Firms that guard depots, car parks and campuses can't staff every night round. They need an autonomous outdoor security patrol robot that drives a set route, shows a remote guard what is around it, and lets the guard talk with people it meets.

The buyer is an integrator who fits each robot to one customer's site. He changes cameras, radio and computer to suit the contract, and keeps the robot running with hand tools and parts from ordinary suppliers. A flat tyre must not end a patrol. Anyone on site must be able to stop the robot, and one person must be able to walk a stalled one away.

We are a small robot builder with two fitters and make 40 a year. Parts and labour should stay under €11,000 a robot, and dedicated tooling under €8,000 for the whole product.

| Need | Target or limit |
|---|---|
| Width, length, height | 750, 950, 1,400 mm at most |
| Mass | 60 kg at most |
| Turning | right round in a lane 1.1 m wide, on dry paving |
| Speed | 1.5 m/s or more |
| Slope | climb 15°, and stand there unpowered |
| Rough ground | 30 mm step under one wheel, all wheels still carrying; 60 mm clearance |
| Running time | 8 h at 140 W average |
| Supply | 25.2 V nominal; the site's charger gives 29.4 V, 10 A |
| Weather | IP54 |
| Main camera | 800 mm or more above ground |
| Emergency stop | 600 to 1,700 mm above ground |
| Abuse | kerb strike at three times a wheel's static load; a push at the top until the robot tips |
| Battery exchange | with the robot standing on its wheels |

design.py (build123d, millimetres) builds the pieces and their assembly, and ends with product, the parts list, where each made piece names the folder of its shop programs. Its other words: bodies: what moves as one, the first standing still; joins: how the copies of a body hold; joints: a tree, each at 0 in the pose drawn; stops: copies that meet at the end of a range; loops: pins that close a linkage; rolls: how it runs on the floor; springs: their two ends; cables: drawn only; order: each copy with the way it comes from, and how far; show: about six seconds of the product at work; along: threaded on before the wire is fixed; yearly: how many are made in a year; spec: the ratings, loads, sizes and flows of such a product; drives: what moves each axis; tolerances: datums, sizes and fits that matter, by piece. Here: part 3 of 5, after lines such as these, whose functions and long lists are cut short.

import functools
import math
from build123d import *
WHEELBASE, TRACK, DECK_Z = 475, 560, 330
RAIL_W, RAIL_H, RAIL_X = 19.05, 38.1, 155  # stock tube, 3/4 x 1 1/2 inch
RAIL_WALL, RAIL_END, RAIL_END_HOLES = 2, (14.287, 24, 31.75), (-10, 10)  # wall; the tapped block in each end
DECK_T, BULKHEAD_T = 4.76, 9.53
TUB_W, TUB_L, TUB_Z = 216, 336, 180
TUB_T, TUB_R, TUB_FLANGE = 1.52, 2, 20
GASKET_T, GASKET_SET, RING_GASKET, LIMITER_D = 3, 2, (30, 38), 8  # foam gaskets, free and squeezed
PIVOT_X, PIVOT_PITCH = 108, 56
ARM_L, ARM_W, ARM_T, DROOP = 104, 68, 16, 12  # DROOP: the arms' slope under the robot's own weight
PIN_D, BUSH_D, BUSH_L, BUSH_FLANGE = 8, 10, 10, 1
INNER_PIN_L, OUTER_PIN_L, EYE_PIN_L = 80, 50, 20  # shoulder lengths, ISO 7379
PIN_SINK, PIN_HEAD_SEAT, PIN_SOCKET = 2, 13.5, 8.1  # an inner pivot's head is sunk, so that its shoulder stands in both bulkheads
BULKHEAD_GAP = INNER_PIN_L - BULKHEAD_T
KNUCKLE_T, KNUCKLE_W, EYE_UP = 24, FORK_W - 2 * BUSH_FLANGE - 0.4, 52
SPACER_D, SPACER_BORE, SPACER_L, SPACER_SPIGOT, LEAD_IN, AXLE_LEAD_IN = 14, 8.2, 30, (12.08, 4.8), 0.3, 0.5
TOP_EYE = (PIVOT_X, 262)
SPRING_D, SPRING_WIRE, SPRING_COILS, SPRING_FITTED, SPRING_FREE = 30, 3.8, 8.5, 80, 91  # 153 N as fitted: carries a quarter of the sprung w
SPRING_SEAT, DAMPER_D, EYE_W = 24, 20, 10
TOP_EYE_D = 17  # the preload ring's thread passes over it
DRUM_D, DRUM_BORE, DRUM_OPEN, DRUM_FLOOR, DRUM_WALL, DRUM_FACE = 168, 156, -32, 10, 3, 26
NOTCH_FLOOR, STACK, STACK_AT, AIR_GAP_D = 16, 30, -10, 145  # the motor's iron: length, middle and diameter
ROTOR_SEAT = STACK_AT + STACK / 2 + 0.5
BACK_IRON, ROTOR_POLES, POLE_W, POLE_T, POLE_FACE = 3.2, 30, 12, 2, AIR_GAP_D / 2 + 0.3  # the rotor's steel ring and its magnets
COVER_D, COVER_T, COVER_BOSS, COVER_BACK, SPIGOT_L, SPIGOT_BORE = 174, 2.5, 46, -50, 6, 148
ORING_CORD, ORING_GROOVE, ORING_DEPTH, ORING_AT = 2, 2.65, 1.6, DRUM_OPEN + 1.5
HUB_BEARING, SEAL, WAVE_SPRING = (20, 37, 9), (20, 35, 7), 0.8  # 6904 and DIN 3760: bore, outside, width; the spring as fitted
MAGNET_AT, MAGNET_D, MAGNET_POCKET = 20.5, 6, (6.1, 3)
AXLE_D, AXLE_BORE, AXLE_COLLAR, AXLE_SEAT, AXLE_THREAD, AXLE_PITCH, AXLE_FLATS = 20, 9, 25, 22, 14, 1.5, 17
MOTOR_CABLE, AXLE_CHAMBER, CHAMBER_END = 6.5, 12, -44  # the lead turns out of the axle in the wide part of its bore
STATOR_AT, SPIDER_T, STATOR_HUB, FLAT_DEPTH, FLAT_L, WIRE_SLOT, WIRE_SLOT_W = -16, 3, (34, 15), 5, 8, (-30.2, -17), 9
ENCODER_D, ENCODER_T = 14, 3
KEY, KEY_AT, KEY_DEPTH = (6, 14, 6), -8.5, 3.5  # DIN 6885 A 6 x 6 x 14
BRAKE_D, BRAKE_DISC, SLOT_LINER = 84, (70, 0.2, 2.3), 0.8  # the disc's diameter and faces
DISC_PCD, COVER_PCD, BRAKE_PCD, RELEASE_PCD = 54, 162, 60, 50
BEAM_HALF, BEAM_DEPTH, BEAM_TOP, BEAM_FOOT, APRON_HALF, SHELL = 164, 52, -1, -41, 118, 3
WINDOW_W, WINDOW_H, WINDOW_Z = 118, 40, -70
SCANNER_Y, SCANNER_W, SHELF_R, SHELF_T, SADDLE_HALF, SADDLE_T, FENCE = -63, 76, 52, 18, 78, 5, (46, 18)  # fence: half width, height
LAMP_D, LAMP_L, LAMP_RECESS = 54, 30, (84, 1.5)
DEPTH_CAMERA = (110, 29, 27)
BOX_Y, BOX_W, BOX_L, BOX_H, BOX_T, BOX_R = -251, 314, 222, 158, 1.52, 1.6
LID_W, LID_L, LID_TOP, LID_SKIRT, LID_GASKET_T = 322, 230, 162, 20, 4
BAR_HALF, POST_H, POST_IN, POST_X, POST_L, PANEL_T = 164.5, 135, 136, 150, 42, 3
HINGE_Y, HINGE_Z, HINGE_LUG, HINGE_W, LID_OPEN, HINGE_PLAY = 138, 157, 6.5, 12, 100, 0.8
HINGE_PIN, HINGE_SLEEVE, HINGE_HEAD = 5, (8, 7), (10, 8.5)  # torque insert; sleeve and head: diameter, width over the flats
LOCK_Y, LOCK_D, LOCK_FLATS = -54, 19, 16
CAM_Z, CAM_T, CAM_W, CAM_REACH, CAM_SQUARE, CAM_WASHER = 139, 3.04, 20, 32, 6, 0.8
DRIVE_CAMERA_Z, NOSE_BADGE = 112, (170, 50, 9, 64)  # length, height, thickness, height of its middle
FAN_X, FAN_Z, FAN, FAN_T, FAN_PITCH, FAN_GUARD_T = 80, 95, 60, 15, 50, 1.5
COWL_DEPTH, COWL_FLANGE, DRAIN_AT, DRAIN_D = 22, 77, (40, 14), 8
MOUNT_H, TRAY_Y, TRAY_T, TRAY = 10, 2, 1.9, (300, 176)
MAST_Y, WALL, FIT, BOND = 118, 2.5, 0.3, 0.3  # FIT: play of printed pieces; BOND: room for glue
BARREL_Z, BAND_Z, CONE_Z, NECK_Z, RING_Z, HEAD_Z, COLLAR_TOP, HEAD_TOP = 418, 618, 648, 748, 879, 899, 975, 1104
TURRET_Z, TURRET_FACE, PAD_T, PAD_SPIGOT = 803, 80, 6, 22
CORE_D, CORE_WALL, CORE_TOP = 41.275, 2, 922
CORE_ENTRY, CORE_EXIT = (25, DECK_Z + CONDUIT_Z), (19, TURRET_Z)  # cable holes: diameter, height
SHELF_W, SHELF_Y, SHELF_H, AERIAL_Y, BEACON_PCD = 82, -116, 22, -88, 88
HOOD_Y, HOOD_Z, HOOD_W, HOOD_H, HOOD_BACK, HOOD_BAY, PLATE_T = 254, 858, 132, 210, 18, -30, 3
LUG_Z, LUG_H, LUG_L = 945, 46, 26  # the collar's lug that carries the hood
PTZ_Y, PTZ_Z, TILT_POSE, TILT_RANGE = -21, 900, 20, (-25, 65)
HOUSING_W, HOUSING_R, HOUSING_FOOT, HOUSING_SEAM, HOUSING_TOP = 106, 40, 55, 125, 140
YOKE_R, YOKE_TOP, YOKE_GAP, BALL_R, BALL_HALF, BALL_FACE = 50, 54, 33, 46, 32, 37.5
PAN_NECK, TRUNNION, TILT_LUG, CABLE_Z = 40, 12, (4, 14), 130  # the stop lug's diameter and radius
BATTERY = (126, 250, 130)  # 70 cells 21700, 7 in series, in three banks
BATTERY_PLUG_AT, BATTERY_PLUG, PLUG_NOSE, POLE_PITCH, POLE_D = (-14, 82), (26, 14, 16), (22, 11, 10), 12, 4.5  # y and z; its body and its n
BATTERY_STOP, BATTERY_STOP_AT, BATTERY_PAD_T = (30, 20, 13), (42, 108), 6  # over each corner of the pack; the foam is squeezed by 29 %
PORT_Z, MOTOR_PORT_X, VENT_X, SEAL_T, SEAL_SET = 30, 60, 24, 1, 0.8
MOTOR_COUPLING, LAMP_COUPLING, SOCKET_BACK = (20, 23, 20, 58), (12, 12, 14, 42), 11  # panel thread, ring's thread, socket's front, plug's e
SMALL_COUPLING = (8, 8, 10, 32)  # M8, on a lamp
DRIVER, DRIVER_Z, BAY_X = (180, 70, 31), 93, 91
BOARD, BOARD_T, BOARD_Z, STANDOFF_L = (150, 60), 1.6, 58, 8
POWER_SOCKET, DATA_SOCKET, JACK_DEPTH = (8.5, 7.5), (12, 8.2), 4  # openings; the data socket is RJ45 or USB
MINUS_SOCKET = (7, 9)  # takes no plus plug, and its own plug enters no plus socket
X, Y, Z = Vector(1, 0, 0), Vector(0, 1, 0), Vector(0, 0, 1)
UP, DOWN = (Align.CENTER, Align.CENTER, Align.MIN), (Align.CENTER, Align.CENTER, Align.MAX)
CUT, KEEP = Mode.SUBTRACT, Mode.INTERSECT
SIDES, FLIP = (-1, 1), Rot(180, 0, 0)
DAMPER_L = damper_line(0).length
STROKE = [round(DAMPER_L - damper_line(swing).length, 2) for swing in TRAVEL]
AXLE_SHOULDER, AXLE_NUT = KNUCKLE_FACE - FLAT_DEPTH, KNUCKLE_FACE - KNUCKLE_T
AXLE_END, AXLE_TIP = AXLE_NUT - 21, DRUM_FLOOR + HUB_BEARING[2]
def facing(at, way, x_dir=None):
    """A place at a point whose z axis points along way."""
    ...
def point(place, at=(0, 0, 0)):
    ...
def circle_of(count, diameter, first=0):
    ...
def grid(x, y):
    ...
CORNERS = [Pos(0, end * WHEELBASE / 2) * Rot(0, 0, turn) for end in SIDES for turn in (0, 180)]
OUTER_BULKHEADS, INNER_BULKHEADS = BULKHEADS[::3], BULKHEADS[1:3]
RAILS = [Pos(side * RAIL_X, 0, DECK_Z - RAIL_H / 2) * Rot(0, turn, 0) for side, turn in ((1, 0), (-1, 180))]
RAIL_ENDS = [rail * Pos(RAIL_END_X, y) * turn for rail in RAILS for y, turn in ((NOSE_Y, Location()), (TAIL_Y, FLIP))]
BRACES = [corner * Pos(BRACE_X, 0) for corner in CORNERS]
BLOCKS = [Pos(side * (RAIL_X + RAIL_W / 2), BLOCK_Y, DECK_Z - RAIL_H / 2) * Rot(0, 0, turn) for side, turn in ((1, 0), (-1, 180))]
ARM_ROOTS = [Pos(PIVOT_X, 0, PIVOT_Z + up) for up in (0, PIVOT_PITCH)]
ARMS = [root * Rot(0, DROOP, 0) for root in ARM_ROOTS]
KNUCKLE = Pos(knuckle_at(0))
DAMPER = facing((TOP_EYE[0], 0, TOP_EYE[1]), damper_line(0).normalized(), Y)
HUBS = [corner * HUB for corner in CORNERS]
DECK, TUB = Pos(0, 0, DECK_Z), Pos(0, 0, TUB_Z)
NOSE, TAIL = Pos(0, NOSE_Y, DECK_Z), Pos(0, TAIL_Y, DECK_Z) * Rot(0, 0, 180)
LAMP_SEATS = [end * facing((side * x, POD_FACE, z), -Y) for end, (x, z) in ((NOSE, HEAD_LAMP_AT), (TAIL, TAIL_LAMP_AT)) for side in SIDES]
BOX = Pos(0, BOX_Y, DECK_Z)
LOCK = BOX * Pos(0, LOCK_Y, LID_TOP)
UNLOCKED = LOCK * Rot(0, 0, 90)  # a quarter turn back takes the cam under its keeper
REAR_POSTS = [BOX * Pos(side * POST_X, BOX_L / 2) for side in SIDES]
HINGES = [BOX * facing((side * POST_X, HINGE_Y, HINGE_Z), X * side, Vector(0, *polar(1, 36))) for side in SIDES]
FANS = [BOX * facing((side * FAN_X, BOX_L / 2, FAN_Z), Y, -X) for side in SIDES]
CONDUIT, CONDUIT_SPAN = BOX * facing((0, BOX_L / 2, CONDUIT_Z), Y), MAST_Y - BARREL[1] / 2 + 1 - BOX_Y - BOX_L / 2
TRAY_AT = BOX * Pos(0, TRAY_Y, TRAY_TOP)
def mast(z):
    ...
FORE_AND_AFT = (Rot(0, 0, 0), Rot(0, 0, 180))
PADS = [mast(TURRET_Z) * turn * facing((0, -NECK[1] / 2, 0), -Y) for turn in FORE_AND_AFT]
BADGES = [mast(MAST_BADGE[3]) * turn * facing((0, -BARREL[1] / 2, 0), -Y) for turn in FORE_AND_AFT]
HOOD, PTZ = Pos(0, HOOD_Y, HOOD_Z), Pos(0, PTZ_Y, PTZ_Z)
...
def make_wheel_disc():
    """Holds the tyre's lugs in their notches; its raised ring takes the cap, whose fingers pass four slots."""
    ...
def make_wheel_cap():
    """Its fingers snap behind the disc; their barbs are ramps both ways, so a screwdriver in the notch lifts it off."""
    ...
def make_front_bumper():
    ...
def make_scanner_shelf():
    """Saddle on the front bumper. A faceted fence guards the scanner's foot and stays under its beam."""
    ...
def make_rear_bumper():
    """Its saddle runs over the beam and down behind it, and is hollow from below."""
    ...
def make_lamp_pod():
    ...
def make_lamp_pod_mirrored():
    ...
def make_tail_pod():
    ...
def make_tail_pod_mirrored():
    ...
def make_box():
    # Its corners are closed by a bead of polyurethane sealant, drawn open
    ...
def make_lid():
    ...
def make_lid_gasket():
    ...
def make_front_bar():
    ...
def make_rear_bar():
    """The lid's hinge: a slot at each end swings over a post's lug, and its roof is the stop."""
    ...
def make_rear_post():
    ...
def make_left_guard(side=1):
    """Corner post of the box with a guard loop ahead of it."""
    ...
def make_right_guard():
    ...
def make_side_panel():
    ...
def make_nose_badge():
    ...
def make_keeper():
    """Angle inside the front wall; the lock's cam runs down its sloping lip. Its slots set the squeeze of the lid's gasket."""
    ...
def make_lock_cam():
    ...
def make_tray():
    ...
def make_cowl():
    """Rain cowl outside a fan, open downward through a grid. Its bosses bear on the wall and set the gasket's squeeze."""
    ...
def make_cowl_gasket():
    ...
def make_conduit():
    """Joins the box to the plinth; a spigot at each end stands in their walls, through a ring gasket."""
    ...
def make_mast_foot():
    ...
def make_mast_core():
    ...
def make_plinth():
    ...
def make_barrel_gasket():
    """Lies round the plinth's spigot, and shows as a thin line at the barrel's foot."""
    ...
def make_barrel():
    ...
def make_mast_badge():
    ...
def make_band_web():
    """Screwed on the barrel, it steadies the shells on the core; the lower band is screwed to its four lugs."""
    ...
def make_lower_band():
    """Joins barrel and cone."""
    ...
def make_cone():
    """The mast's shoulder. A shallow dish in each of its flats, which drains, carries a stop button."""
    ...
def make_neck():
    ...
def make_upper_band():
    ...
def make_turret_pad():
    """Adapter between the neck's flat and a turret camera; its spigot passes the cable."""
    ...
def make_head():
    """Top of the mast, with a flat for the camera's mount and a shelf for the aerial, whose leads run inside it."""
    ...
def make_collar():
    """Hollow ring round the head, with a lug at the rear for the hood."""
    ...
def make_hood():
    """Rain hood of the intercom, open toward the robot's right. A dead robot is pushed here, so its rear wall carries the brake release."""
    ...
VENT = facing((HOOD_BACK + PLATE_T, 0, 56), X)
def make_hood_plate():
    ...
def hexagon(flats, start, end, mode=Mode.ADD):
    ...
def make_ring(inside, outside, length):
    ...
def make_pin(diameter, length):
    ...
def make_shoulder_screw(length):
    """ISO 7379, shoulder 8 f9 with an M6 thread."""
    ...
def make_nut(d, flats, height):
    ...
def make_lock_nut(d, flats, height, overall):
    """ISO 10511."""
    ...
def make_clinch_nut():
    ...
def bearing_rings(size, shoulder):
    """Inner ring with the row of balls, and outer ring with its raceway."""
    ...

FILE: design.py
def make_bush():
    """The chamfers of its flange lead it into a fork, and the pivot into it."""
    inside, outside = PIN_D / 2 + 0.02, BUSH_D / 2 + 0.02
    with BuildPart() as bush:
        spin([(inside, BUSH_FLANGE - 0.4), (inside + 0.4, BUSH_FLANGE), (6.5, BUSH_FLANGE), (7.5, BUSH_FLANGE - 0.6), (7.5, 0), (outside, 0),
              (outside, 1.5 - BUSH_L), (BUSH_D / 2 - 0.3, 1 - BUSH_L), (inside + 0.3, 1 - BUSH_L), (inside, 1.3 - BUSH_L)])
    return bush.part


def make_o_ring():
    with BuildPart() as ring:
        Torus((DRUM_BORE - ORING_CORD) / 2, ORING_CORD / 2)
    return ring.part


def make_shaft_seal():
    inside, outside, width = SEAL
    with BuildPart() as seal:
        spin([(outside / 2 + 0.02, 0), (outside / 2 + 0.02, width), (outside / 2 - 2, width), (outside / 2 - 2, 2), (inside / 2 + 2, 2),
              (inside / 2 + 2, 5.5), (inside / 2 - 0.2, 5), (inside / 2 + 1, 0)])
    return seal.part


def make_panel_socket(coupling):
    """Sealed socket with a keyway; the plug's ring screws onto its front."""
    thread, ring, front, _ = coupling
    with BuildPart() as socket:
        hexagon(ring + 3, 0, 3)
        rod(thread, -SOCKET_BACK, 0)
        rod(ring, 3, front)
        bore(ring - 4, 6, front)
        slab((-0.9, 0.9), (0, ring / 2 - 1), (6, front), CUT)
    return socket.part


def make_cable_plug(coupling, cable):
    _, ring, front, end = coupling
    r, tail, neck = ring / 2 + 1.5, end - 12, min(cable / 2 + 3, ring / 2 - 0.5)
    with BuildPart() as plug:
        spin([(ring / 2, 4), (r, 4), (r, tail, 2), (neck, end), (cable / 2, end), (cable / 2, tail), (0, tail), (0, front), (ring / 2, front)])
    return plug.part


def make_blanking_plug():
    with BuildPart() as plug:
        spin([(0, -5), (4.3, -5), (4.77, -4), (4.77, 0), (6, 0), (6, 1, 0.8), (0, 1)])
    return plug.part


def make_slot_grommet():
    with BuildPart() as grommet:
        for inset, mode in ((-0.15, Mode.ADD), (SLOT_LINER, CUT)):
            extrude(Pos(0, AXLE_COLLAR / 2) * wire_slot(inset), (AXLE_COLLAR - AXLE_CHAMBER) / 2, mode=mode)
    return grommet.part


def make_grommet():
    """Slit on one side, so that it is wrapped round a lead whose plug has passed the hole."""
    r = NOSE_HOLE[1] / 2
    with BuildPart() as grommet:
        spin([(1.5, 2), (r + 1.5, 2, 1), (r + 1.5, 0), (r, 0), (r, -BOX_T), (r + 0.7, -BOX_T), (r - 0.5, -BOX_T - 2), (1.5, -BOX_T - 2)])
        slab((-0.05, 0.05), (0, -2 * r), (2, -BOX_T - 2), CUT)
    return grommet.part


def make_drain_valve():
    """Duckbill: its lips let water out of the box, and none in."""
    r = DRAIN_D / 2
    with BuildPart() as valve:
        spin([(r - 1.5, 0.6), (r + 1.5, 0.6), (r + 1.5, 0), (r, 0), (r, -BOX_T), (r + 0.7, -BOX_T), (r - 0.7, -BOX_T - 2), (1, -BOX_T - 8), (0, -BOX_T - 8),
              (0, -BOX_T - 7), (r - 1.5, -BOX_T - 1)])
    return valve.part


def make_deck_grommet(hole, ways):
    """A plug whose membrane is pierced for each cable: x, y and diameter."""
    r = hole / 2
    with BuildPart() as grommet:
        spin([(0, 1.5), (r + 2, 1.5, 1), (r + 2, 0), (r + 0.3, 0), (r + 0.3, -DECK_T + 0.5), (r - 0.3, -DECK_T), (r - 3, -DECK_T), (r - 3, 0), (0, 0)])
        for x, y, diameter in ways:
            bore(diameter, 0, 1.5, [Pos(x, y)])
    return grommet.part


def make_rubber_mount():
    """Bobbin with a stud below and a tapped hole on top."""
    with BuildPart() as mount:
        rod(15, 0, MOUNT_H)
        rod(4, 0, -6)
        TRAY_SCREWS.tap()
    return mount.part


# ---- Bought units of the running gear
def damper_eye(z, outside, inside):
    """A ring with chamfered faces, which lead it into its fork."""
    r, half, axis = outside / 2, EYE_W / 2, on_side([(0, z)], 0)
    ring = outline([(0, -half), (r - 1, -half), (r, 1 - half), (r, half - 1), (r - 1, half), (0, half)], Plane.XZ)
    revolve(axis[0] * ring, Axis((0, 0, z), X))
    bore(inside, -half, half, axis)
    lead_in(inside, [axis[0] * turn * Pos(0, 0, half) for turn in (Location(), FLIP)])


DAMPER_END = SPRING_SEAT + SPRING_FITTED - 8 - STROKE[1]  # the bump rubber meets the body here


def make_damper_body():
    with BuildPart() as body:
        rod(9, 0, 12)
        rod(DAMPER_D, 12, DAMPER_END)
        bore(16, 30, DAMPER_END - 6)
        bore(8.1, 30, DAMPER_END)
        damper_eye(0, TOP_EYE_D, round(SPACER_SPIGOT[0]))
    return body.part


def make_damper_rod():
    """Piston, rebound rubber, rod, bump rubber, spring seat and lower eye."""
    seat, rubber = SPRING_SEAT + SPRING_FITTED, DAMPER_END - 6 + STROKE[0]
    with BuildPart() as plunger:
        spin([(0, rubber - 11), (7.95, rubber - 11), (7.95, rubber - 4), (7, rubber - 4), (6, rubber), (4, rubber), (4, seat - 8), (8, seat - 8),
              (10.8, seat - 3), (10.8, seat), (16, seat), (16, seat + 3), (4.5, seat + 7), (4.5, DAMPER_L - 5), (0, DAMPER_L - 5)])
        damper_eye(DAMPER_L, 16, PIN_D + 0.05)
    return plunger.part


def make_key():
    with BuildPart() as key:
        extrude(key_outline(), -KEY[2])
    return key.part


def make_stator():
    """27 wound teeth on a spider, whose hub is keyed on the axle and centres the brake."""
    hub, web, end = STATOR_HUB[0] / 2, STATOR_AT + SPIDER_T, STATOR_AT + STATOR_HUB[1]
    back, front = STACK_AT - STACK / 2, STACK_AT + STACK / 2
    with BuildPart() as stator:
        spin([(AXLE_SEAT / 2, STATOR_AT), (48, STATOR_AT), (48, back), (54, back), (54, front), (48, front), (48, web), (hub, web), (hub, end),
              (AXLE_SEAT / 2, end)])
        with Locations((0, 0, STACK_AT)):
            with PolarLocations(61, 27):
                Box(16, 10.5, STACK + 7)
            with PolarLocations(AIR_GAP_D / 2 - 2.2, 27):
                Box(3.2, 13.8, STACK)
        bore(16, STATOR_AT, web, on_top(circle_of(3, BRAKE_PCD), 0))
        slab((-KEY[0] / 2 - 0.02, KEY[0] / 2 + 0.02), (0, AXLE_SEAT / 2 + 2.8), (STATOR_AT, end), CUT)
        BRAKE_SCREWS.clear()
    return stator.part


def make_magnet_ring():
    """Back iron with its magnets. It goes in last, guided by the drum's bore before it reaches the stator's teeth."""
    r, back = DRUM_BORE / 2 - 0.02, ROTOR_SEAT - STACK - 1
    with BuildPart() as ring:
        spin([(r - BACK_IRON, back), (r, back), (r, ROTOR_SEAT - 0.5), (r - 0.5, ROTOR_SEAT), (r - BACK_IRON, ROTOR_SEAT)])
        with Locations((0, 0, STACK_AT)), PolarLocations(POLE_FACE + POLE_T / 2, ROTOR_POLES):
            Box(POLE_T, POLE_W, STACK)
    return ring.part


def make_encoder_magnet():
    """Magnetised across its diameter, so that its field turns with the wheel over the encoder's chip."""
    with BuildPart() as disc:
        rod(MAGNET_D, 0, MAGNET_POCKET[1])
        chamfer(disc.edges().filter_by(GeomType.CIRCLE), LEAD_IN)
    return disc.part


def make_brake_body():
    """Magnet, armature and a counter-plate on three spacers: the springs clamp the disc on both faces, and their thrust stays inside."""
    r, inside, (disc, near, far) = BRAKE_D / 2, STATOR_HUB[0] / 2 + 0.05, BRAKE_DISC
    with BuildPart() as body:
        spin([(inside, STATOR_AT + SPIDER_T), (r, STATOR_AT + SPIDER_T), (r, -2.7), (r - 2, -2.7), (r - 2, -2.4), (r, -2.4), (r, near - 0.1), (inside, near - 0.1)])
        rod(6, 0, far + 1, on_top(circle_of(3, disc + 7), 0))
        spin([(22, far + 0.1), (r, far + 0.1), (r, 5), (22, 5)])
        BRAKE_SCREWS.tap()
    return body.part


def make_brake_disc():
    """Lined disc whose hub runs on the axle; the release screws drop into any opposite two of the holes in its flange."""
    (disc, near, far), end, flange = BRAKE_DISC, DRUM_FLOOR - 0.5, RELEASE_PCD / 2 + 6
    with BuildPart() as rotor:
        spin([(AXLE_SEAT / 2 + 0.05, near), (disc / 2, near), (disc / 2, far), (15, far), (15, end - 4), (flange, end - 4), (flange, end),
              (AXLE_SEAT / 2 + 0.05, end)])
        holes = on_top(circle_of(12, RELEASE_PCD), end)
        bore(RELEASE_SCREWS.d + 0.2, 0, -4, holes)
        lead_in(RELEASE_SCREWS.d + 0.2, holes, 0.8)
    return rotor.part


# ---- Bought electrics
def jacks(places, opening=POWER_SOCKET):
    """Keyed sockets sunk in a unit's face."""
    with Locations(*places):
        Box(*opening, JACK_DEPTH, align=DOWN, mode=CUT)
        with Locations((0, opening[1] / 2, 0)):
            Box(3, 1.6, JACK_DEPTH, align=DOWN, mode=CUT)


def sockets(ports, data=True):
    """Keyed sockets that stand proud of a unit's face."""
    for name, place in ports.items():
        opening = DATA_SOCKET if data and name in DATA_PORTS else MINUS_SOCKET if "minus" in name else POWER_SOCKET
        with Locations(place):
            Box(opening[0] + 2.5, opening[1] + 2.5, JACK_DEPTH + 1, align=UP)
        jacks([place * Pos(0, 0, JACK_DEPTH + 1)], opening)


# Sockets of the units, in each one's own frame
PORTS = {
    "Computer": {**dict(zip(("scanner", "depth camera", "camera", "network", "power", "bus"), on_side([(y, 25) for y in range(-40, 41, 16)], -48, -X))),
                 "navigation": facing((30, 53, 36), Y)},
    "Navigation unit": {"aerial": facing((-30, 0, 10), -X), "data": facing((14, 4, 18), Z)},
    "Network switch": {**dict(zip(("computer", "intercom", "pan and tilt", "rear turret", "front turret"), on_side([(y, 20) for y in range(-32, 33, 16)], 48))),
                       "power": facing((30, -30, 32), Z), "router": facing((-30, -30, 32), Z)},
    "Converter": {"supply": facing((20, 20, 8), X), "remote": facing((20, 6, 14), X),
                  **dict(zip(("router", "computer", "switch", "fans"), on_top([(-10, -22), (10, -22), (-2, 0), (12, 0)], 32)))},
    "Router": {"power": facing((0, -22, 25), Z), "network": facing((-9, 0, 25), Z), "aerial": facing((12, 14, 25), Z)},
    "Main fuse": {**dict(zip(("charge", "in"), on_top([(-5.5, -26), (-5.5, -13)], 50))), "out": facing((0, -32, 27), -Y)},
    "Fuse block": dict(zip(("minus", "drives plus", "drives minus", "board", "plus", "release", "box", "charge minus"),
                           on_top([(x, y) for x in (-5.5, 5.5) for y in (-14, 0, 14, 28)], 50))),
    "Contactor": {**dict(zip(("plus", "minus", "coil", "front", "rear"), on_top([(-5.5, -13), (-5.5, 0), (-5.5, 13), (5.5, 0), (5.5, 13)], 46))),
                  "chopper": facing((0, 22, 11), Y)},
    "Brake chopper": {"supply": facing((0, -45, 11), -Y)},
    "Driver": {(what, side): place for side in SIDES for what, place in (
        ("motor", facing((side * MOTOR_PORT_X, DRIVER[1] / 2, 26), Y)), ("power", facing((side * 83, -29, DRIVER[2]), Z)),
        ("bus", facing((side * 72, -22, DRIVER[2]), Z)), ("release", facing((side * 72, -9, DRIVER[2]), Z)))},
}
DATA_PORTS = ("scanner", "depth camera", "camera", "network", "navigation", "data", "computer", "intercom", "pan and tilt", "rear turret", "front turret", "router")
# Place and width of the fuses in a unit's +x side; they draw out through the hatch, the contactor's into the battery's room
FUSES = {"Main fuse": [(-8, 30), (20, 6)], "Fuse block": [(13 * (k - 1.5), 6) for k in range(4)], "Contactor": [(-10, 6)]}

def make_unit(name):
    """A cased unit with its sockets and two tapped holes underneath."""
    place, size, _ = UNITS[name]
    with BuildPart() as unit:
        with BuildSketch():
            RectangleRounded(*size[:2], 3)
        extrude(amount=size[2])
        if name in ("Computer", "Converter"):  # cooling fins
            with Locations((0, size[1] / 4 * (name == "Converter") + 6 * (name == "Converter"), size[2])), GridLocations(6, 1, int(size[0] // 6) - 1, 1):
                Box(3.5, size[1] if name == "Computer" else 24, 14, mode=CUT)
        for y, width in FUSES.get(name, ()):
            with Locations((size[0] / 2, y, size[2] - 14)):
                Box(4, width, 19)
        sockets(PORTS[name], name != "Converter")
        (UNIT_SCREWS if name in TRAY_UNITS else POWER_SCREWS).tap(place)
    return unit.part


def plug_nose(place=Location(), mode=Mode.ADD):
    """The battery's connector, with a contact for each pole; its minus end is bevelled, so it mates one way only."""
    (length, width, depth), bevel = PLUG_NOSE, 3.5
    half = [(-length / 2, width / 2), (length / 2 - bevel, width / 2), (length / 2, width / 2 - bevel)]
    extrude(place * outline([*half, *[(u, -v) for u, v in reversed(half)]]), -depth, mode=mode)
    rod(POLE_D, -2, -depth, [place * Pos(side * POLE_PITCH / 2, 0) for side in SIDES], Mode.ADD if mode == CUT else CUT)


def make_battery():
    with BuildPart() as battery:
        Box(*BATTERY, align=UP)
        fillet(battery.edges().filter_by(Axis.Z), 4)
        plug_nose(BATTERY_AT.inverse() * BATTERY_SOCKET, CUT)
        BATTERY_SCREWS.tap(BATTERY_AT)
    return battery.part


POLES = {pole: facing((side * POLE_PITCH / 2, BATTERY_PLUG[1] / 2, 10), Y) for pole, side in zip(("plus", "minus"), SIDES)}


def make_battery_plug():
    """Its leads leave upward, in loops that let it be drawn through the fuse hatch."""
    with BuildPart() as body:
        with BuildSketch():
            RectangleRounded(*BATTERY_PLUG[:2], 2)
        extrude(amount=BATTERY_PLUG[2])
        plug_nose()
        bore(5, 0, -JACK_DEPTH, POLES.values())
    return body.part


def make_driver():
    with BuildPart() as driver:
        Box(*DRIVER, align=UP)
        sockets(PORTS["Driver"])
        DRIVER_SCREWS.tap()
    return driver.part


def make_fan():
    with BuildPart() as fan:
        with BuildSketch(Plane.XY.offset(-BOX_T)):
            RectangleRounded(FAN, FAN, 4)
            Circle(FAN / 2 - 2, mode=CUT)
            Circle(13)
            with PolarLocations(20, 7):
                Rectangle(20, 4, rotation=25)
        extrude(amount=-FAN_T)
        FAN_SCREWS.clear()
    return fan.part


def make_fan_guard():
    with BuildPart() as guard:
        with BuildSketch(Plane.XY.offset(-BOX_T - FAN_T)):
            for radius in (28, 21, 14, 7):
                Circle(radius)
                Circle(radius - FAN_GUARD_T, mode=CUT)
            for angle in (45, 135):
                Rectangle(FAN_PITCH * math.sqrt(2), FAN_GUARD_T, rotation=angle)
            with GridLocations(FAN_PITCH, FAN_PITCH, 2, 2):
                Circle(3.6)
        extrude(amount=-FAN_GUARD_T)
        FAN_SCREWS.clear()
    return guard.part


def make_filter_mat():
    with BuildPart() as mat:
        slab((-20, 20), (-FAN / 2 - 0.5, 5.5 - FAN / 2), (COWL_DEPTH - WALL - 16, COWL_DEPTH - WALL))
    return mat.part


DEVICE_JACKS = {"left": facing((-10, 0, -24), -X), "right": facing((10, 0, -24), X),
                "bottom": facing((0, -10, -24), -Y), "top": facing((0, 10, -24), Y), "back": facing((0, 0, -32), -Z)}
ISOLATOR_JACKS = {"in": facing((0, -20, -15), -Y), "out": facing((15, 12, -9.5), X)}


def panel_device(knob, ports, opening=POWER_SOCKET):
    """A sealed M22 device: knob is the outline of what stands outside the panel."""
    spin([(0, -32), (10, -32), (10, -16), (11, -16), (11, 0), (14.5, 0), (14.5, 4), *knob])
    jacks([DEVICE_JACKS[port] for port in ports], opening)


def make_stop_button():
    with BuildPart() as button:
        panel_device([(9, 4), (9, 13), (20, 15), (20, 25, 7), (0, 25)], ("left", "right", "bottom", "top"))
    return button.part


def make_charging_socket():
    with BuildPart() as socket:
        panel_device([(13, 4), (13, 11, 2), (0, 11)], ("top",), DATA_SOCKET)
    return socket.part


def make_key_switch():
    with BuildPart() as switch:
        panel_device([(12, 6), (8, 6), (8, 5), (0, 5)], ("back",))
        slab((-1, 1), (-4, 4), (5, -8), CUT)
    return switch.part


def make_isolator():
    """Goes in from behind the wall."""
    with BuildPart() as isolator:
        slab((-15, 15), (-20, 20), (-32, -TUB_T - SEAL_SET))
        rod(22, -TUB_T - SEAL_SET, 8)
        slab((-2.5, 2.5), (-10, 10), (8, 18))
        jacks(ISOLATOR_JACKS.values())
    return isolator.part


def make_vent():
    with BuildPart() as vent:
        spin([(0, -10), (6, -10), (6, 0), (11, 0), (11, 5, 2), (0, 5)])
    return vent.part


def coupling_boss(coupling, place):
    """The sealed, keyed socket of a unit, onto which a plug's ring screws."""
    _, ring, front, _ = coupling
    rod(ring, 0, front, [place])
    bore(ring - 3, 4, front, [place])
    with Locations(place * Pos(0, ring / 2 - 1.5, front)):
        Box(1.4, 1.2, front - 4, align=DOWN, mode=CUT)


def make_lamp():
    with BuildPart() as lamp:
        spin([(0, -LAMP_L), (LAMP_D / 2, -LAMP_L), (LAMP_D / 2, 0), (32, 0), (32, 4, 1.5), (23, 4), (23, -6), (0, -6)])
        coupling_boss(SMALL_COUPLING, LAMP_SEATS[0].inverse() * LAMP_SOCKETS[0])
        LAMP_SCREWS.tap()
    return lamp.part


def make_lamp_lens():
    with BuildPart() as lens:
        spin([(0, -6), (20.5, -6), (20.5, 2), (18, 2), (17, 0), (10, 4.5, 18), (0, 4.5)])
    return lens.part


def make_scanner():
    with BuildPart() as scanner:
        with BuildSketch():
            RectangleRounded(SCANNER_W, SCANNER_W, 24)
        extrude(amount=18)
        spin([(0, 18), (37, 18), (37, 21), (34.5, 21), (34.5, 39, 2), (0, 39)])
        jacks([facing((-38, 4, 9), -X)], DATA_SOCKET)
        SCANNER_SCREWS.tap()
    return scanner.part


def make_depth_camera():
    width, height, depth = DEPTH_CAMERA
    with BuildPart() as camera:
        with BuildSketch(across(-SHELL)):
            with Locations((0, WINDOW_Z)):
                RectangleRounded(width, height, 6)
        extrude(amount=depth)
        bore(11, 0, -1.5, on_front([(x, WINDOW_Z) for x in (-40, -14, 14, 40)], -SHELL - depth))
        coupling_boss(LAMP_COUPLING, NOSE.inverse() * DEPTH_SOCKET)
        DEPTH_SCREWS.tap()
    return camera.part


DRIVE_CAMERA = BOX * facing((0, -BOX_L / 2, DRIVE_CAMERA_Z), -Y)


def make_drive_camera():
    """The groove of its gasket runs round the socket and both screws."""
    with BuildPart() as camera:
        spin([(0, 0), (21, 0), (21, 30), (22.5, 30), (22.5, 44, 2), (18, 44), (17, 42.5), (8, 42.5), (6, 39), (0, 40)])
        with BuildSketch():
            RectangleRounded(43, 43, 3)
        extrude(amount=16)
        add(make_ring(RING_GASKET[0] - 1, RING_GASKET[1] + 1, GASKET_SET), mode=CUT)
        jacks([FLIP], DATA_SOCKET)
        KEEPER_SCREWS.tap(DRIVE_CAMERA)
    return camera.part


def make_lock_body():
    """A quarter of its inner end is open, for the plug's stop."""
    foot = CAM_Z + CAM_T + 0.2 - LID_TOP
    with BuildPart() as body:
        spin([(0, SEAL_SET), (14, SEAL_SET), (14, 1.8), (11, 3.5, 3), (0, 3.5)])
        two_flats(LOCK_D, LOCK_FLATS, foot, SEAL_SET)
        bore(12.1, foot, 4)
        extrude(outline([(-1, -1), (12, -1), (12, 12), (-1, 12)], Plane.XY.offset(foot)), 3, mode=CUT)
    return body.part


def make_lock_plug():
    foot = CAM_Z - LID_TOP
    with BuildPart() as plug:
        rod(12, foot + CAM_T, 3)
        with Locations((0, 0, foot + CAM_T)):
            Box(CAM_SQUARE, CAM_SQUARE, CAM_T - 0.1, align=DOWN)
        slab((0, 7.5), (-1, 1), (foot + CAM_T + 0.4, foot + CAM_T + 3))
        slab((-4, 4), (-0.8, 0.8), (3, -4), CUT)
        bore(4, foot, foot + 12)
    return plug.part


def turret_window():
    with BuildSketch() as window:
        RectangleRounded(36, 24, 3)
    return window.sketch


def make_turret():
    """Shell, ball and lens barrel, with a window in the barrel's sunk face."""
    with BuildPart() as turret:
        spin([(0, 0), (56, 0), (56, 20, 60), (45, 52), (42.5, 52), (42.5, 48), (0, 48)])
        with Locations((0, 0, 40)):
            Sphere(41, arc_size1=0, align=UP)
        spin([(0, 52), (34, 52), (30, TURRET_FACE + 1.5, 1.5), (0, TURRET_FACE + 1.5)])
        bore(52, TURRET_FACE, TURRET_FACE + 2)
        extrude(Pos(0, 0, TURRET_FACE) * turret_window(), -2.5, mode=CUT)
        rod(14, TURRET_FACE - 2.5, TURRET_FACE - 1.5, [Pos(-5, 0)])
        spin([(55.2, 7), (57, 7), (57, 7.8), (55.2, 7.8)], CUT)  # seam between base and cover
        jacks([FLIP], DATA_SOCKET)
        TURRET_SCREWS.tap(PADS[0] * Pos(0, 0, PAD_T))
    return turret.part


def make_turret_glass():
    with BuildPart() as glass:
        extrude(turret_window(), -1)
    return glass.part


def make_beacon_base():
    """Ribbed foot; the lens and the lamp's carrier lock behind its beads."""
    with BuildPart() as base:
        spin([(0, 0), (33, 0), (31, 36), (28, 36), (28, 40), (30, 40), (30, 43), (16, 43), (16, 39), (18, 39), (18, 36), (0, 36)])
        with BuildSketch():
            for angle in (45, 135):
                SlotCenterToCenter(BEACON_PCD, 12, rotation=angle)
        extrude(amount=BEACON_SCREWS.grip)
        for angle in range(0, 360, 90):
            extrude(Rot(0, 0, angle) * outline([(28, 0), (43, 0), (43, 4), (34, 34), (28, 34)], Plane.XZ), 1.5, both=True)
        jacks([FLIP])
        BEACON_SCREWS.clear()
    return base.part


def make_beacon_lens():
    """Ribbed ring, a beaded waist, ridges, and a stepped crown."""
    ridges = [spot for z in range(88, 124, 6) for spot in ((30, z), (31, z + 3))]
    with BuildPart() as lens:
        spin([(28, 36), (36.5, 36), (36.5, 52), (31, 54), (31, 72), (31.8, 74), (31, 76), (29.7, 78), (29.7, 84), *ridges, (30.5, 129, 2), (26, 129),
              (25.5, 136, 3), (0, 136), (0, 134), (23.5, 134), (24, 127), (28, 127), (28, 43), (30, 43), (30, 40), (28, 40)])
        with Locations((0, 0, 44)), PolarLocations(36.5, 24):
            Box(3, 3, 16)
    return lens.part


def make_beacon_lamp():
    with BuildPart() as lamp:
        hexagon(26, 36, 108)
        rod(36, 36, 39)
    return lamp.part


def make_aerial():
    with BuildPart() as aerial:
        with BuildSketch():
            RectangleRounded(58, 56, 10)
        extrude(amount=21)
        chamfer(aerial.edges().group_by(Axis.Z)[-1], 5)
        jacks([FLIP], DATA_SOCKET)
        AERIAL_SCREWS.tap()
    return aerial.part


def make_intercom():
    with BuildPart() as intercom:
        with BuildSketch(Plane.YZ.offset(HOOD_BAY)):
            with Locations((0, 92)):
                RectangleRounded(52, 136, 16)
        extrude(amount=-24)
        bore(28, 0, -2, on_side([(0, 128)], HOOD_BAY - 24, -X))
        rod(26, 0, 1.5, on_side([(0, 55)], HOOD_BAY - 24, -X))
        jacks(on_side([(0, LUG_Z - HOOD_Z)], HOOD_BAY), DATA_SOCKET)
        INTERCOM_SCREWS.tap()
    return intercom.part


def make_hinge_sleeve():
    """Housing of a torque insert; its clips, which grip the pin, are not drawn."""
    with BuildPart() as sleeve:
        two_flats(*HINGE_SLEEVE, -HINGE_W / 2, HINGE_W / 2)
        bore(HINGE_PIN + 0.04, 2 - HINGE_W / 2, HINGE_W / 2)
    return sleeve.part


def make_hinge_pin():
    with BuildPart() as pin:
        rod(HINGE_PIN, 2.2 - HINGE_W / 2, HINGE_W / 2 + HINGE_PLAY)
        two_flats(*HINGE_HEAD, HINGE_W / 2 + HINGE_PLAY, BAR_HALF - POST_X)
    return pin.part


# ---- Pan and tilt camera; its motors, seals, slip ring and home sensors are not drawn
def housing_section(inset, z):
    half = HOUSING_W / 2 - inset
    return outline([(x, y, HOUSING_R - inset) for x, y in ((half, half), (-half, half), (-half, -half), (half, -half))], Plane.XY.offset(z))


def pan_neck(play=0, mode=Mode.ADD):
    r, flange = PAN_NECK / 2 + play, HOUSING_FOOT + 10
    spin([(0, YOKE_TOP), (r, YOKE_TOP), (r, flange - play), (r + 4, flange - play), (r + 4, flange + 4 + play), (0, flange + 4 + play)], mode)


def make_camera_housing():
    """Housing with its cap, arm and wall plate."""
    wall = PTZ_WALL - MOUNT_SCREWS.grip
    with BuildPart() as housing:
        extrude(housing_section(0, HOUSING_FOOT), HOUSING_TOP - HOUSING_FOOT)
        fillet(housing.edges().group_by(Axis.Z)[-1], 12)
        extrude(housing_section(-1, HOUSING_SEAM) - housing_section(0.8, HOUSING_SEAM), 0.8, mode=CUT)
        extrude(outline(both_sides([(44, 106, 5), (44, 181, 5)]), across(PTZ_WALL)), MOUNT_SCREWS.grip)
        extrude(outline([(30, 113), (HOUSING_W / 2 + 1, 113), (wall, 110), (wall, HOUSING_TOP - 1), (30, HOUSING_TOP - 1)], Plane.YZ), 22, both=True)
        extrude(outline([(63, HOUSING_TOP - 1), (wall, HOUSING_TOP - 1), (wall, 181), (63, 181)], Plane.YZ), 13, both=True)
        bore(7, HOUSING_SEAM + 8, HOUSING_TOP, on_top(grid(33, 33), 0))  # wells of the cap's screws
        pan_neck(0.05, CUT)
        gasket_recess(seen_from(PTZ, [MOUNT_SEAT]))
        jacks(seen_from(PTZ, [MOUNT_SEAT * Pos(0, 0, -GASKET_SET)]), DATA_SOCKET)
        MOUNT_SCREWS.clear()
    return housing.part


def make_yoke():
    """Turns endlessly under the housing. The ends of a curved slot in its left cheek stop the ball."""
    axis, (lug, radius) = on_side([(0, 0)], 0), TILT_LUG
    with BuildPart() as yoke:
        spin([(0, -YOKE_R), (YOKE_R, -YOKE_R, YOKE_R), (YOKE_R, YOKE_TOP), (0, YOKE_TOP)])
        extrude(outline([(-60, -60), (60, -60), (60, 34), (0, 34), (0, 41), (-60, 41)], Plane.YZ), YOKE_GAP, both=True, mode=CUT)
        bore(2 * BALL_R + 3, -YOKE_GAP, YOKE_GAP, axis)
        bore(TRUNNION + 0.1, -YOKE_GAP - 7.1, YOKE_GAP + 7.1, axis)
        pan_neck()
        with BuildSketch(Plane.YZ.offset(YOKE_GAP)):
            SlotArc(Edge.make_circle(radius, start_angle=90 + TILT_POSE + TILT_RANGE[0], end_angle=90 + TILT_POSE + TILT_RANGE[1]), lug + 0.04)
        extrude(amount=4, mode=CUT)
        for side in SIDES:  # wells of the cheeks' screws
            bore(6, 0, YOKE_R, on_side([(0, 26)], side * (YOKE_R - 8), X * side))
    return yoke.part


def make_ball():
    at = lambda x: (x, math.sqrt(BALL_R**2 - x**2))
    rim = [Edge.make_three_point_arc(at(-BALL_HALF), at(0), at(BALL_HALF)),
           *Wire.make_polygon([at(BALL_HALF), (BALL_HALF, 0), (-BALL_HALF, 0), at(-BALL_HALF)], close=False).edges()]
    face = on_front([(0, 0)], -BALL_FACE)
    with BuildPart() as ball:
        revolve(Face(Wire(rim)), Axis.X)
        bore(2 * BALL_R, 0, BALL_R, face)
        rod(TRUNNION, -YOKE_GAP - 7, YOKE_GAP + 7, on_side([(0, 0)], 0))
        rod(TILT_LUG[0], BALL_HALF, YOKE_GAP + 3, on_side([(0, TILT_LUG[1])], 0))
        with BuildSketch(Plane(face[0])):
            RectangleRounded(42, 18, 2)
            with Locations(*[Pos(0, lamp.position.Y) for lamp in IR_LAMPS]):
                SlotOverall(22, 10)
        extrude(amount=-1.5, mode=CUT)
        rod(13, -1.5, -1, face)
    return ball.part


CAMERA_FACE = BALL * facing((0, -BALL_FACE, 0), -Y)
IR_LAMPS = [Pos(0, side * 16, -1.5) for side in SIDES]


def make_camera_glass():
    with BuildPart() as glass:
        with BuildSketch():
            RectangleRounded(42, 18, 2)
        extrude(amount=-1)
    return glass.part


def make_ir_lamp():
    with BuildPart() as lamp:
        with BuildSketch():
            SlotOverall(22, 10)
        extrude(amount=2)
        bore(7, 2, 1.2, on_top([(s * 5.5, 0) for s in SIDES], 0))  # the lenses of its two diodes
    return lamp.part


# ---- Places of the suspension's small parts in one corner
def astride(place, half):
    """Two places on the y axis of place, each looking outward."""
    return [place * facing((0, side * half, 0), Y * side) for side in SIDES]


KNUCKLE_PIVOTS = [KNUCKLE * Pos(0, 0, side * PIVOT_PITCH / 2) for side in SIDES]
TOP_PIVOT, EYE_PIVOT = Pos(TOP_EYE[0], 0, TOP_EYE[1]), KNUCKLE * Pos(0, 0, EYE_UP)
ARM_BUSHES = [seat for root in ARM_ROOTS for seat in astride(root, ARM_W / 2)]
KNUCKLE_BUSHES = [seat for pivot in KNUCKLE_PIVOTS for seat in astride(pivot, KNUCKLE_W / 2)]
INNER_PINS = [astride(Pos((frame * pivot).position), BULKHEAD_GAP / 2 + BULKHEAD_T - PIN_SINK)[k // 2]  # in all four corners, head toward the bumper
              for k, frame in enumerate(CORNERS) for pivot in (*ARM_ROOTS, TOP_PIVOT)]
OUTER_PINS = [astride(pivot, ARM_W / 2)[0] for pivot in KNUCKLE_PIVOTS]
EYE_PINS = astride(EYE_PIVOT, KNUCKLE_W / 2)[:1]
CORNER_SEALS = [TUB * Pos(i * TUB_W / 2, j * TUB_L / 2) * Rot(0, 0, 90 * k) for k, (i, j) in enumerate(((1, 1), (-1, 1), (-1, -1), (1, -1)))]
ON_SEAL = Pos(0, 0, SEAL_SET)
BUTTONS = [PANEL["Charging socket"], KEY_SEAT, *STOP_SEATS]
PANEL_SEALS = [PANEL["Isolator"] * Pos(0, 0, -TUB_T) * FLIP, *BUTTONS, PANEL["Isolator"]]
PANEL_NUTS = [PANEL["Isolator"] * ON_SEAL, *[seat * Pos(0, 0, -wall) * FLIP for seat, wall in zip(BUTTONS, (TUB_T, SHELL, WALL, WALL))]]
CORE_BUSHES = [mast(z) * turn * facing((0, -CORE_D / 2, 0), -Y)
               for z, turn in ((CORE_ENTRY[1], FORE_AND_AFT[0]), *[(CORE_EXIT[1], turn) for turn in FORE_AND_AFT])]
HUB_BEARINGS = [Pos(0, 0, DRUM_OPEN - HUB_BEARING[2]), Pos(0, 0, DRUM_FLOOR)]
RING_GASKETS = [CONDUIT, CONDUIT * Pos(0, 0, CONDUIT_SPAN) * FLIP, *[seat * Pos(0, 0, -GASKET_SET) for seat in (BEACON_SEAT, AERIAL_SEAT, MOUNT_SEAT)],
                DRIVE_CAMERA]


def each(frames, piece, places=(Location(),)):
    """Copies of a piece: at every place in every frame."""
    return [frame * place * piece for frame in frames for place in places]


if __name__ == "__main__":
    hub_inner, hub_outer = bearing_rings(HUB_BEARING, 25.2)
    lamp, lens, bush = make_lamp(), make_lamp_lens(), make_bush()
    assembly = Compound(children=[
        *each(RAILS, make_rail()),  # Rail
        *each(RAIL_ENDS, make_rail_end()),  # Rail end
        *each(OUTER_BULKHEADS, make_bulkhead()),  # Bulkhead
        *each(INNER_BULKHEADS, make_inner_bulkhead()),  # Inner bulkhead
        *each(BRACES, make_brace()),  # Brace
        *each(RAIL_SCREWS.places, make_blanking_plug(), [Pos(0, 0, RAIL_W - RAIL_WALL)]),  # Rail plug
        DECK * make_deck(),  # Deck-1
        *each(BLOCKS, make_rail_block()),  # Rail block
        BLOCKS[1] * facing((6, 0, 0), X) * make_flank_ring(),  # Flank ring-1
        TUB * make_tub(),  # Tub-1
        Pos(0, 0, DECK_Z - DECK_T - GASKET_T) * make_tub_gasket(),  # Tub gasket-1
        *each([*[seat * Pos(0, 0, -TUB_T) for seat in TUB_SCREWS.places], *HATCH_SEATS], make_ring(4.3, LIMITER_D, -GASKET_SET)),  # Limiter
        *each(CORNER_SEALS, make_corner_seal()),  # Corner seal
        DECK * Pos(POWER_HOLE[0]) * make_deck_grommet(POWER_HOLE[1], POWER_WAYS.values()),  # Power grommet-1
        DECK * Pos(SIGNAL_HOLE[0]) * make_deck_grommet(SIGNAL_HOLE[1], [(7, 7, 3)]),  # Signal grommet-1
        *each(CLINCH_NUTS, make_clinch_nut()),  # Clinch nut
        BELLY * make_belly_plate(),  # Belly plate-1
        BELLY * make_belly_gasket(),  # Belly gasket-1
        FUSE_HATCH * make_fuse_hatch(),  # Fuse hatch-1
        FUSE_HATCH * make_hatch_gasket(),  # Hatch gasket-1
        BATTERY_AT * make_battery(),  # Battery-1
        BATTERY_SOCKET * make_battery_plug(),  # Battery plug-1
        *each(BATTERY_STOPS, make_battery_stop()),  # Battery stop
        *each(BATTERY_STOPS, make_battery_pad(), [Pos(0, 0, -BATTERY_STOP[2])]),  # Battery pad
        *each(DRIVERS, make_driver()),  # Motor driver
        BOARD_AT * make_control_board(),  # Control board-1
        *each(STANDOFFS, make_ring(3, 4.2, STANDOFF_L)),  # Standoff
        UNITS["Main fuse"][0] * make_unit("Main fuse"),  # Main fuse-1
        UNITS["Fuse block"][0] * make_unit("Fuse block"),  # Fuse block-1
        UNITS["Contactor"][0] * make_unit("Contactor"),  # Contactor-1
        UNITS["Brake chopper"][0] * make_unit("Brake chopper"),  # Brake chopper-1
        *each(LAMP_PORTS, make_panel_socket(LAMP_COUPLING), [ON_SEAL]),  # Lamp socket
        *each(LAMP_PORTS, make_cable_plug(LAMP_COUPLING, 6.2), [ON_SEAL]),  # Lamp plug
        *each(MOTOR_PORTS, make_panel_socket(MOTOR_COUPLING), [ON_SEAL]),  # Motor socket
        *each(MOTOR_PORTS, make_cable_plug(MOTOR_COUPLING, MOTOR_CABLE), [ON_SEAL]),  # Motor plug
        *each(MOTOR_PORTS, make_ring(20, 25, SEAL_T)),  # Socket seal
        *each(MOTOR_PORTS, make_nut(20, 24, 4), [Pos(0, 0, -TUB_T) * FLIP]),  # Socket nut
        TUB_VENT * ON_SEAL * make_vent(),  # Tub vent-1
        *each(SMALL_PORTS, make_ring(12, 16, SEAL_T)),  # Gland seal
        *each(SMALL_PORTS, make_nut(12, 18, 6), [Pos(0, 0, -TUB_T) * FLIP]),  # Gland nut
        *each(CORNERS, make_wishbone(), ARMS),  # Wishbone
        *each(CORNERS, make_knuckle(), [KNUCKLE]),  # Knuckle
        *each(CORNERS, bush, ARM_BUSHES),  # Wishbone bush
        *each(CORNERS, bush, KNUCKLE_BUSHES),  # Knuckle bush
        *each(INNER_PINS, make_shoulder_screw(INNER_PIN_L)),  # Inner pivot
        *each(CORNERS, make_shoulder_screw(OUTER_PIN_L), OUTER_PINS),  # Outer pivot
        *each(CORNERS, make_shoulder_screw(EYE_PIN_L), EYE_PINS),  # Damper pivot
        *each(CORNERS, make_spacer(), astride(TOP_PIVOT, EYE_W / 2)),  # Spacer
        *each(CORNERS, make_damper_body(), [DAMPER]),  # Damper body
        *each(CORNERS, make_damper_rod(), [DAMPER]),  # Damper rod
        *each(CORNERS, make_ring(DAMPER_D, 32, -6), [DAMPER * Pos(0, 0, SPRING_SEAT)]),  # Preload ring
        *each(CORNERS, make_spring(), [DAMPER * Pos(0, 0, SPRING_SEAT)]),  # Spring
        *each(HUBS, make_axle()),  # Axle
        *each(HUBS, make_ring(15, 28, 2.5), [Pos(0, 0, AXLE_NUT) * FLIP]),  # Axle washer
        *each(HUBS, make_lock_nut(AXLE_THREAD, 21, 12.8, 17), [Pos(0, 0, AXLE_NUT - 2.5) * FLIP]),  # Axle nut
        *each(HUBS, make_key()),  # Key
        *each(HUBS, make_ring(MOTOR_CABLE, AXLE_BORE + 0.6, 10), [Pos(0, 0, AXLE_END + 1)]),  # Cable seal
        *each(HUBS, make_slot_grommet(), FORE_AND_AFT),  # Slot grommet
        *each(HUBS, make_stator()),  # Stator
        *each(HUBS, make_magnet_ring()),  # Rotor
        *each(HUBS, make_pin(ENCODER_D - 0.1, ENCODER_T), [Pos(0, 0, AXLE_TIP - ENCODER_T)]),  # Encoder
        *each(HUBS, make_encoder_magnet(), [Pos(0, 0, MAGNET_AT)]),  # Encoder magnet
        *each(HUBS, make_brake_body()),  # Brake body
        *each(HUBS, make_brake_disc()),  # Brake disc
        *each(HUBS, hub_inner, HUB_BEARINGS),  # Hub bearing inner
        *each(HUBS, hub_outer, HUB_BEARINGS),  # Hub bearing outer
        *each(HUBS, make_ring(AXLE_D + 0.2, AXLE_COLLAR, WAVE_SPRING), [Pos(0, 0, DRUM_OPEN)]),  # Wave spring
        *each(HUBS, make_drum()),  # Drum
        *each(HUBS, make_hub_cover()),  # Hub cover
        *each(HUBS, make_o_ring(), [Pos(0, 0, ORING_AT + ORING_GROOVE / 2)]),  # Cover O-ring
        *each(HUBS, make_shaft_seal(), [Pos(0, 0, COVER_BACK)]),  # Shaft seal
        *each(HUBS, make_tyre()),  # Tyre
        *each(HUBS, make_wheel_disc()),  # Wheel disc
        *each(HUBS, make_wheel_cap()),  # Wheel cap
        NOSE * make_front_bumper(),  # Front bumper-1
        NOSE * make_scanner_shelf(),  # Scanner shelf-1
        TAIL * make_rear_bumper(),  # Rear bumper-1
        *each(BUMPER_SCREWS.places, make_blanking_plug(), [Pos(0, 0, BEAM_DEPTH - BUMPER_SCREWS.grip)]),  # Bumper plug
        NOSE * make_lamp_pod(),  # Lamp pod-1
        NOSE * make_lamp_pod_mirrored(),  # Lamp pod mirrored-1
        TAIL * make_tail_pod(),  # Tail pod-1
        TAIL * make_tail_pod_mirrored(),  # Tail pod mirrored-1
        *each(LAMP_SEATS[:2], lamp),  # Head lamp
        *each(LAMP_SEATS[:2], lens),  # Head lamp lens

        *each(LAMP_SEATS[2:], lamp),  # Tail lamp
        *each(LAMP_SEATS[2:], lens),  # Tail lamp lens
        SCANNER_SCREWS.frames[0] * make_scanner(),  # Laser scanner-1
        NOSE * make_depth_camera(),  # Depth camera-1
        DEPTH_SOCKET * make_cable_plug(LAMP_COUPLING, 3),  # Depth camera plug-1
        *each(LAMP_SOCKETS, make_cable_plug(SMALL_COUPLING, 3)),  # Lamp lead plug
        PANEL["Isolator"] * make_isolator(),  # Isolator-1
        *each(STOP_SEATS, make_stop_button(), [ON_SEAL]),  # Stop button
        PANEL["Charging socket"] * ON_SEAL * make_charging_socket(),  # Charging socket-1
        KEY_SEAT * ON_SEAL * make_key_switch(),  # Release key switch-1
        *each(PANEL_SEALS, make_ring(22, 28, SEAL_T)),  # Panel seal
        *each(PANEL_NUTS, make_nut(22, 26, 4)),  # Panel nut
        BOX * make_box(),  # Box-1
        BOX * make_lid(),  # Lid-1
        BOX * Pos(0, 0, LID_TOP - BOX_T - LID_GASKET_T) * make_lid_gasket(),  # Lid gasket-1
        BOX * make_front_bar(),  # Front bar-1
        BOX * make_rear_bar(),  # Rear bar-1
        *each(REAR_POSTS, make_rear_post()),  # Rear post
        *each(HINGES, make_hinge_pin()),  # Hinge pin
        *each(HINGES, make_hinge_sleeve()),  # Hinge sleeve
        BOX * make_left_guard(),  # Left guard-1
        BOX * make_right_guard(),  # Right guard-1
        BOX * facing((-BOX_W / 2, 10.5, (POST_H + 5) / 2), -X) * make_side_panel(),  # Side panel-1
        BOX * make_nose_badge(),  # Nose badge-1
        DRIVE_CAMERA * make_drive_camera(),  # Driving camera-1
        BOX * make_keeper(),  # Keeper-1
        LOCK * make_lock_body(),  # Lock body-1
        LOCK * make_ring(LOCK_D, 27, SEAL_T),  # Lock seal-1
        UNLOCKED * make_lock_plug(),  # Lock plug-1
        LOCK * Pos(0, 0, -BOX_T) * FLIP * make_nut(LOCK_D, 22, 4),  # Lock nut-1
        UNLOCKED * Pos(0, 0, CAM_Z - LID_TOP) * make_lock_cam(),  # Lock cam-1
        LOCK * Pos(0, 0, CAM_Z - LID_TOP) * FLIP * make_ring(4.3, 9, CAM_WASHER),  # Cam washer-1
        *each(GROMMETS, make_grommet()),  # Grommet
        BOX * Pos(*DRAIN_AT, BOX_T) * make_drain_valve(),  # Drain valve-1
        *each(FANS, make_fan()),  # Fan
        *each(FANS, make_fan_guard()),  # Fan guard
        *each(FANS, make_cowl()),  # Cowl
        *each(FANS, make_cowl_gasket(), [Pos(0, 0, GASKET_SET - GASKET_T)]),  # Cowl gasket
        *each(FANS, make_filter_mat()),  # Filter mat
        *each(MOUNTS, make_rubber_mount()),  # Rubber mount
        TRAY_AT * make_tray(),  # Tray-1
        UNITS["Computer"][0] * make_unit("Computer"),  # Computer-1
        UNITS["Navigation unit"][0] * make_unit("Navigation unit"),  # Navigation unit-1
        UNITS["Network switch"][0] * make_unit("Network switch"),  # Network switch-1
        UNITS["Converter"][0] * make_unit("Converter"),  # Converter-1
        UNITS["Router"][0] * make_unit("Router"),  # Router-1
        CONDUIT * make_conduit(),  # Conduit-1
        *each(RING_GASKETS, make_ring_gasket()),  # Ring gasket
        mast(DECK_Z) * make_mast_foot(),  # Mast foot-1
        mast(DECK_Z) * make_mast_core(),  # Mast core-1
        CORE_BUSHES[0] * make_ring(CORE_ENTRY[0] - 3, CORE_ENTRY[0] + 0.4, -7),  # Entry sleeve-1
        *each(CORE_BUSHES[1:], make_ring(CORE_EXIT[0] - 3, CORE_EXIT[0] + 0.4, -4)),  # Exit sleeve
        *each(FOOT_SCREWS.places, make_ring(8.5, 14, -SEAL_T)),  # Foot seal
        *each(FOOT_SCREWS.places, make_ring(8.4, 16, 1.6), [Pos(0, 0, -FOOT_SCREWS.grip) * FLIP]),  # Foot washer
        *each(FOOT_SCREWS.places, make_lock_nut(8, 13, 6.8, 9.2), [Pos(0, 0, -FOOT_SCREWS.grip - 1.6) * FLIP]),  # Foot nut
        mast(DECK_Z) * make_plinth(),  # Plinth-1
        mast(BARREL_Z - GASKET_SET) * make_barrel_gasket(),  # Barrel gasket-1
        mast(BARREL_Z) * make_barrel(),  # Barrel-1
        *each(BADGES, make_mast_badge()),  # Mast badge
        mast(BAND_Z) * make_band_web(),  # Band web-1
        mast(BAND_Z) * make_lower_band(),  # Lower band-1
        mast(CONE_Z) * make_cone(),  # Cone-1
        mast(NECK_Z) * make_neck(),  # Neck-1
        mast(RING_Z) * make_upper_band(),  # Upper band-1
        *each(PADS, make_turret_pad()),  # Turret pad
        *each(PADS, make_turret(), [Pos(0, 0, PAD_T)]),  # Turret camera
        *each(PADS, make_turret_glass(), [Pos(0, 0, PAD_T + TURRET_FACE)]),  # Turret glass
        mast(HEAD_Z) * make_head(),  # Head-1
        mast(HEAD_Z) * make_collar(),  # Collar-1
        BEACON_SEAT * make_beacon_base(),  # Beacon base-1
        BEACON_SEAT * make_beacon_lamp(),  # Beacon lamp-1
        BEACON_SEAT * make_beacon_lens(),  # Beacon lens-1
        AERIAL_SEAT * make_aerial(),  # Aerial-1
        HOOD * make_hood(),  # Hood-1
        HOOD * make_intercom(),  # Intercom-1
        HOOD * make_hood_plate(),  # Hood plate-1
        HOOD * VENT * make_vent(),  # Vent-1
        HOOD * VENT * Pos(0, 0, -PLATE_T) * FLIP * make_nut(12, 18, 6),  # Vent nut-1
        PTZ * make_camera_housing(),  # Camera housing-1
        PTZ * make_yoke(),  # Yoke-1
        BALL * make_ball(),  # Ball-1
        CAMERA_FACE * make_camera_glass(),  # Camera glass-1
        *each([CAMERA_FACE], make_ir_lamp(), IR_LAMPS),  # Infrared lamp
        *RAIL_SCREWS.copies(),  # Rail screw
        *END_SCREWS.copies(),  # Rail end screw
        *BRACE_SCREWS.copies(),  # Brace screw
        *DECK_SCREWS.copies(),  # Deck screw
        *BLOCK_SCREWS.copies(),  # Block screw
        *TUB_SCREWS.copies(),  # Tub screw
        *BELLY_SCREWS.copies(),  # Belly screw
        *HATCH_SCREWS.copies(),  # Hatch screw
        *BATTERY_SCREWS.copies(),  # Battery screw
        *DRIVER_SCREWS.copies(),  # Driver screw
        *POWER_SCREWS.copies(),  # Power screw
        *BOARD_SCREWS.copies(),  # Board screw
        *COVER_SCREWS.copies(),  # Cover screw
        *BRAKE_SCREWS.copies(),  # Brake screw
        *RELEASE_SCREWS.copies(),  # Release screw
        *DISC_SCREWS.copies(),  # Disc screw
        *BUMPER_SCREWS.copies(),  # Bumper screw
        *TAB_SCREWS.copies(),  # Tab screw
        *SHELF_SCREWS.copies(),  # Shelf screw
        *SHELF_SCREWS.inserts(),  # Shelf insert
        *POD_SCREWS.copies(),  # Pod screw
        *POD_SCREWS.inserts(),  # Pod insert
        *LAMP_SCREWS.copies(),  # Lamp screw
        *SCANNER_SCREWS.copies(),  # Scanner screw
        *DEPTH_SCREWS.copies(),  # Depth camera screw
        *BOX_SCREWS.copies(),  # Box screw
        *GUARD_SCREWS.copies(),  # Guard screw
        *GUARD_SCREWS.inserts(),  # Guard insert
        *POST_SCREWS.copies(),  # Post screw
        *POST_SCREWS.inserts(),  # Post insert
        *BAR_SCREWS.copies(),  # Bar screw
        *BAR_SCREWS.inserts(),  # Bar insert
        *KEEPER_SCREWS.copies(),  # Keeper screw
        *NOSE_BADGE_SCREWS.copies(),  # Nose badge screw
        *FAN_SCREWS.copies(),  # Fan screw
        *TRAY_SCREWS.copies(),  # Tray screw
        *UNIT_SCREWS.copies(),  # Unit screw
        *CAM_SCREWS.copies(),  # Cam screw
        *FOOT_SCREWS.copies(),  # Foot screw
        *PLINTH_SCREWS.copies(),  # Plinth screw
        *BARREL_SCREWS.copies(),  # Barrel screw
        *BARREL_SCREWS.inserts(),  # Barrel insert
        *BADGE_SCREWS.copies(),  # Badge screw
        *BAND_SCREWS.copies(),  # Band screw
        *BAND_SCREWS.inserts(),  # Band insert
        *LUG_SCREWS.copies(),  # Lug screw
        *CONE_SCREWS.copies(),  # Cone screw
        *NECK_SCREWS.copies(),  # Neck screw
        *NECK_SCREWS.inserts(),  # Neck insert
        *RING_SCREWS.copies(),  # Ring screw
        *RING_SCREWS.inserts(),  # Ring insert
        *PAD_SCREWS.copies(),  # Pad screw
        *PAD_SCREWS.inserts(),  # Pad insert
        *TURRET_SCREWS.copies(),  # Turret screw
        *COLLAR_SCREWS.copies(),  # Collar screw
        *COLLAR_SCREWS.inserts(),  # Collar insert
        *BEACON_SCREWS.copies(),  # Beacon screw
        *BEACON_SCREWS.inserts(),  # Beacon insert
        *AERIAL_SCREWS.copies(),  # Aerial screw
        *HOOD_SCREWS.copies(),  # Hood screw
        *HOOD_SCREWS.inserts(),  # Hood insert
        *INTERCOM_SCREWS.copies(),  # Intercom screw
        *PLATE_SCREWS.copies(),  # Plate screw
        *MOUNT_SCREWS.copies(),  # Mount screw
        *MOUNT_SCREWS.inserts(),  # Mount insert
    ])


# ---- The list of pieces
def made(folder, material, finish):
    return {"folder": folder, "material": material, "finish": finish}


def bought(name, material, finish, grams, **more):
    return {"bought": name, "material": material, "finish": finish, "grams": grams, **more}


def thread(d, pitch, start, end, male=True):
    return [{"male": male, "d": d, "pitch": pitch, "from": [0, 0, start], "to": [0, 0, end]}]


def socket_threads(coupling):
    return thread(coupling[0], 1.5, 0, -SOCKET_BACK) + thread(coupling[1], 1, 3, coupling[2])


def boss_thread(coupling, place):
    return [{"male": True, "d": coupling[1], "pitch": 1, "from": point(place), "to": point(place, (0, 0, coupling[2]))}]


def unit(name, what, finish, grams):
    screws, place = (UNIT_SCREWS if name in TRAY_UNITS else POWER_SCREWS), UNITS[name][0]
    first = 2 * (TRAY_UNITS if name in TRAY_UNITS else TUB_UNITS).index(name)
    return bought(what, "PBT-GF30" if finish == BLACK else "aluminium 6063-T6", finish, grams, threads=screws.threads(place, slice(first, first + 2)))
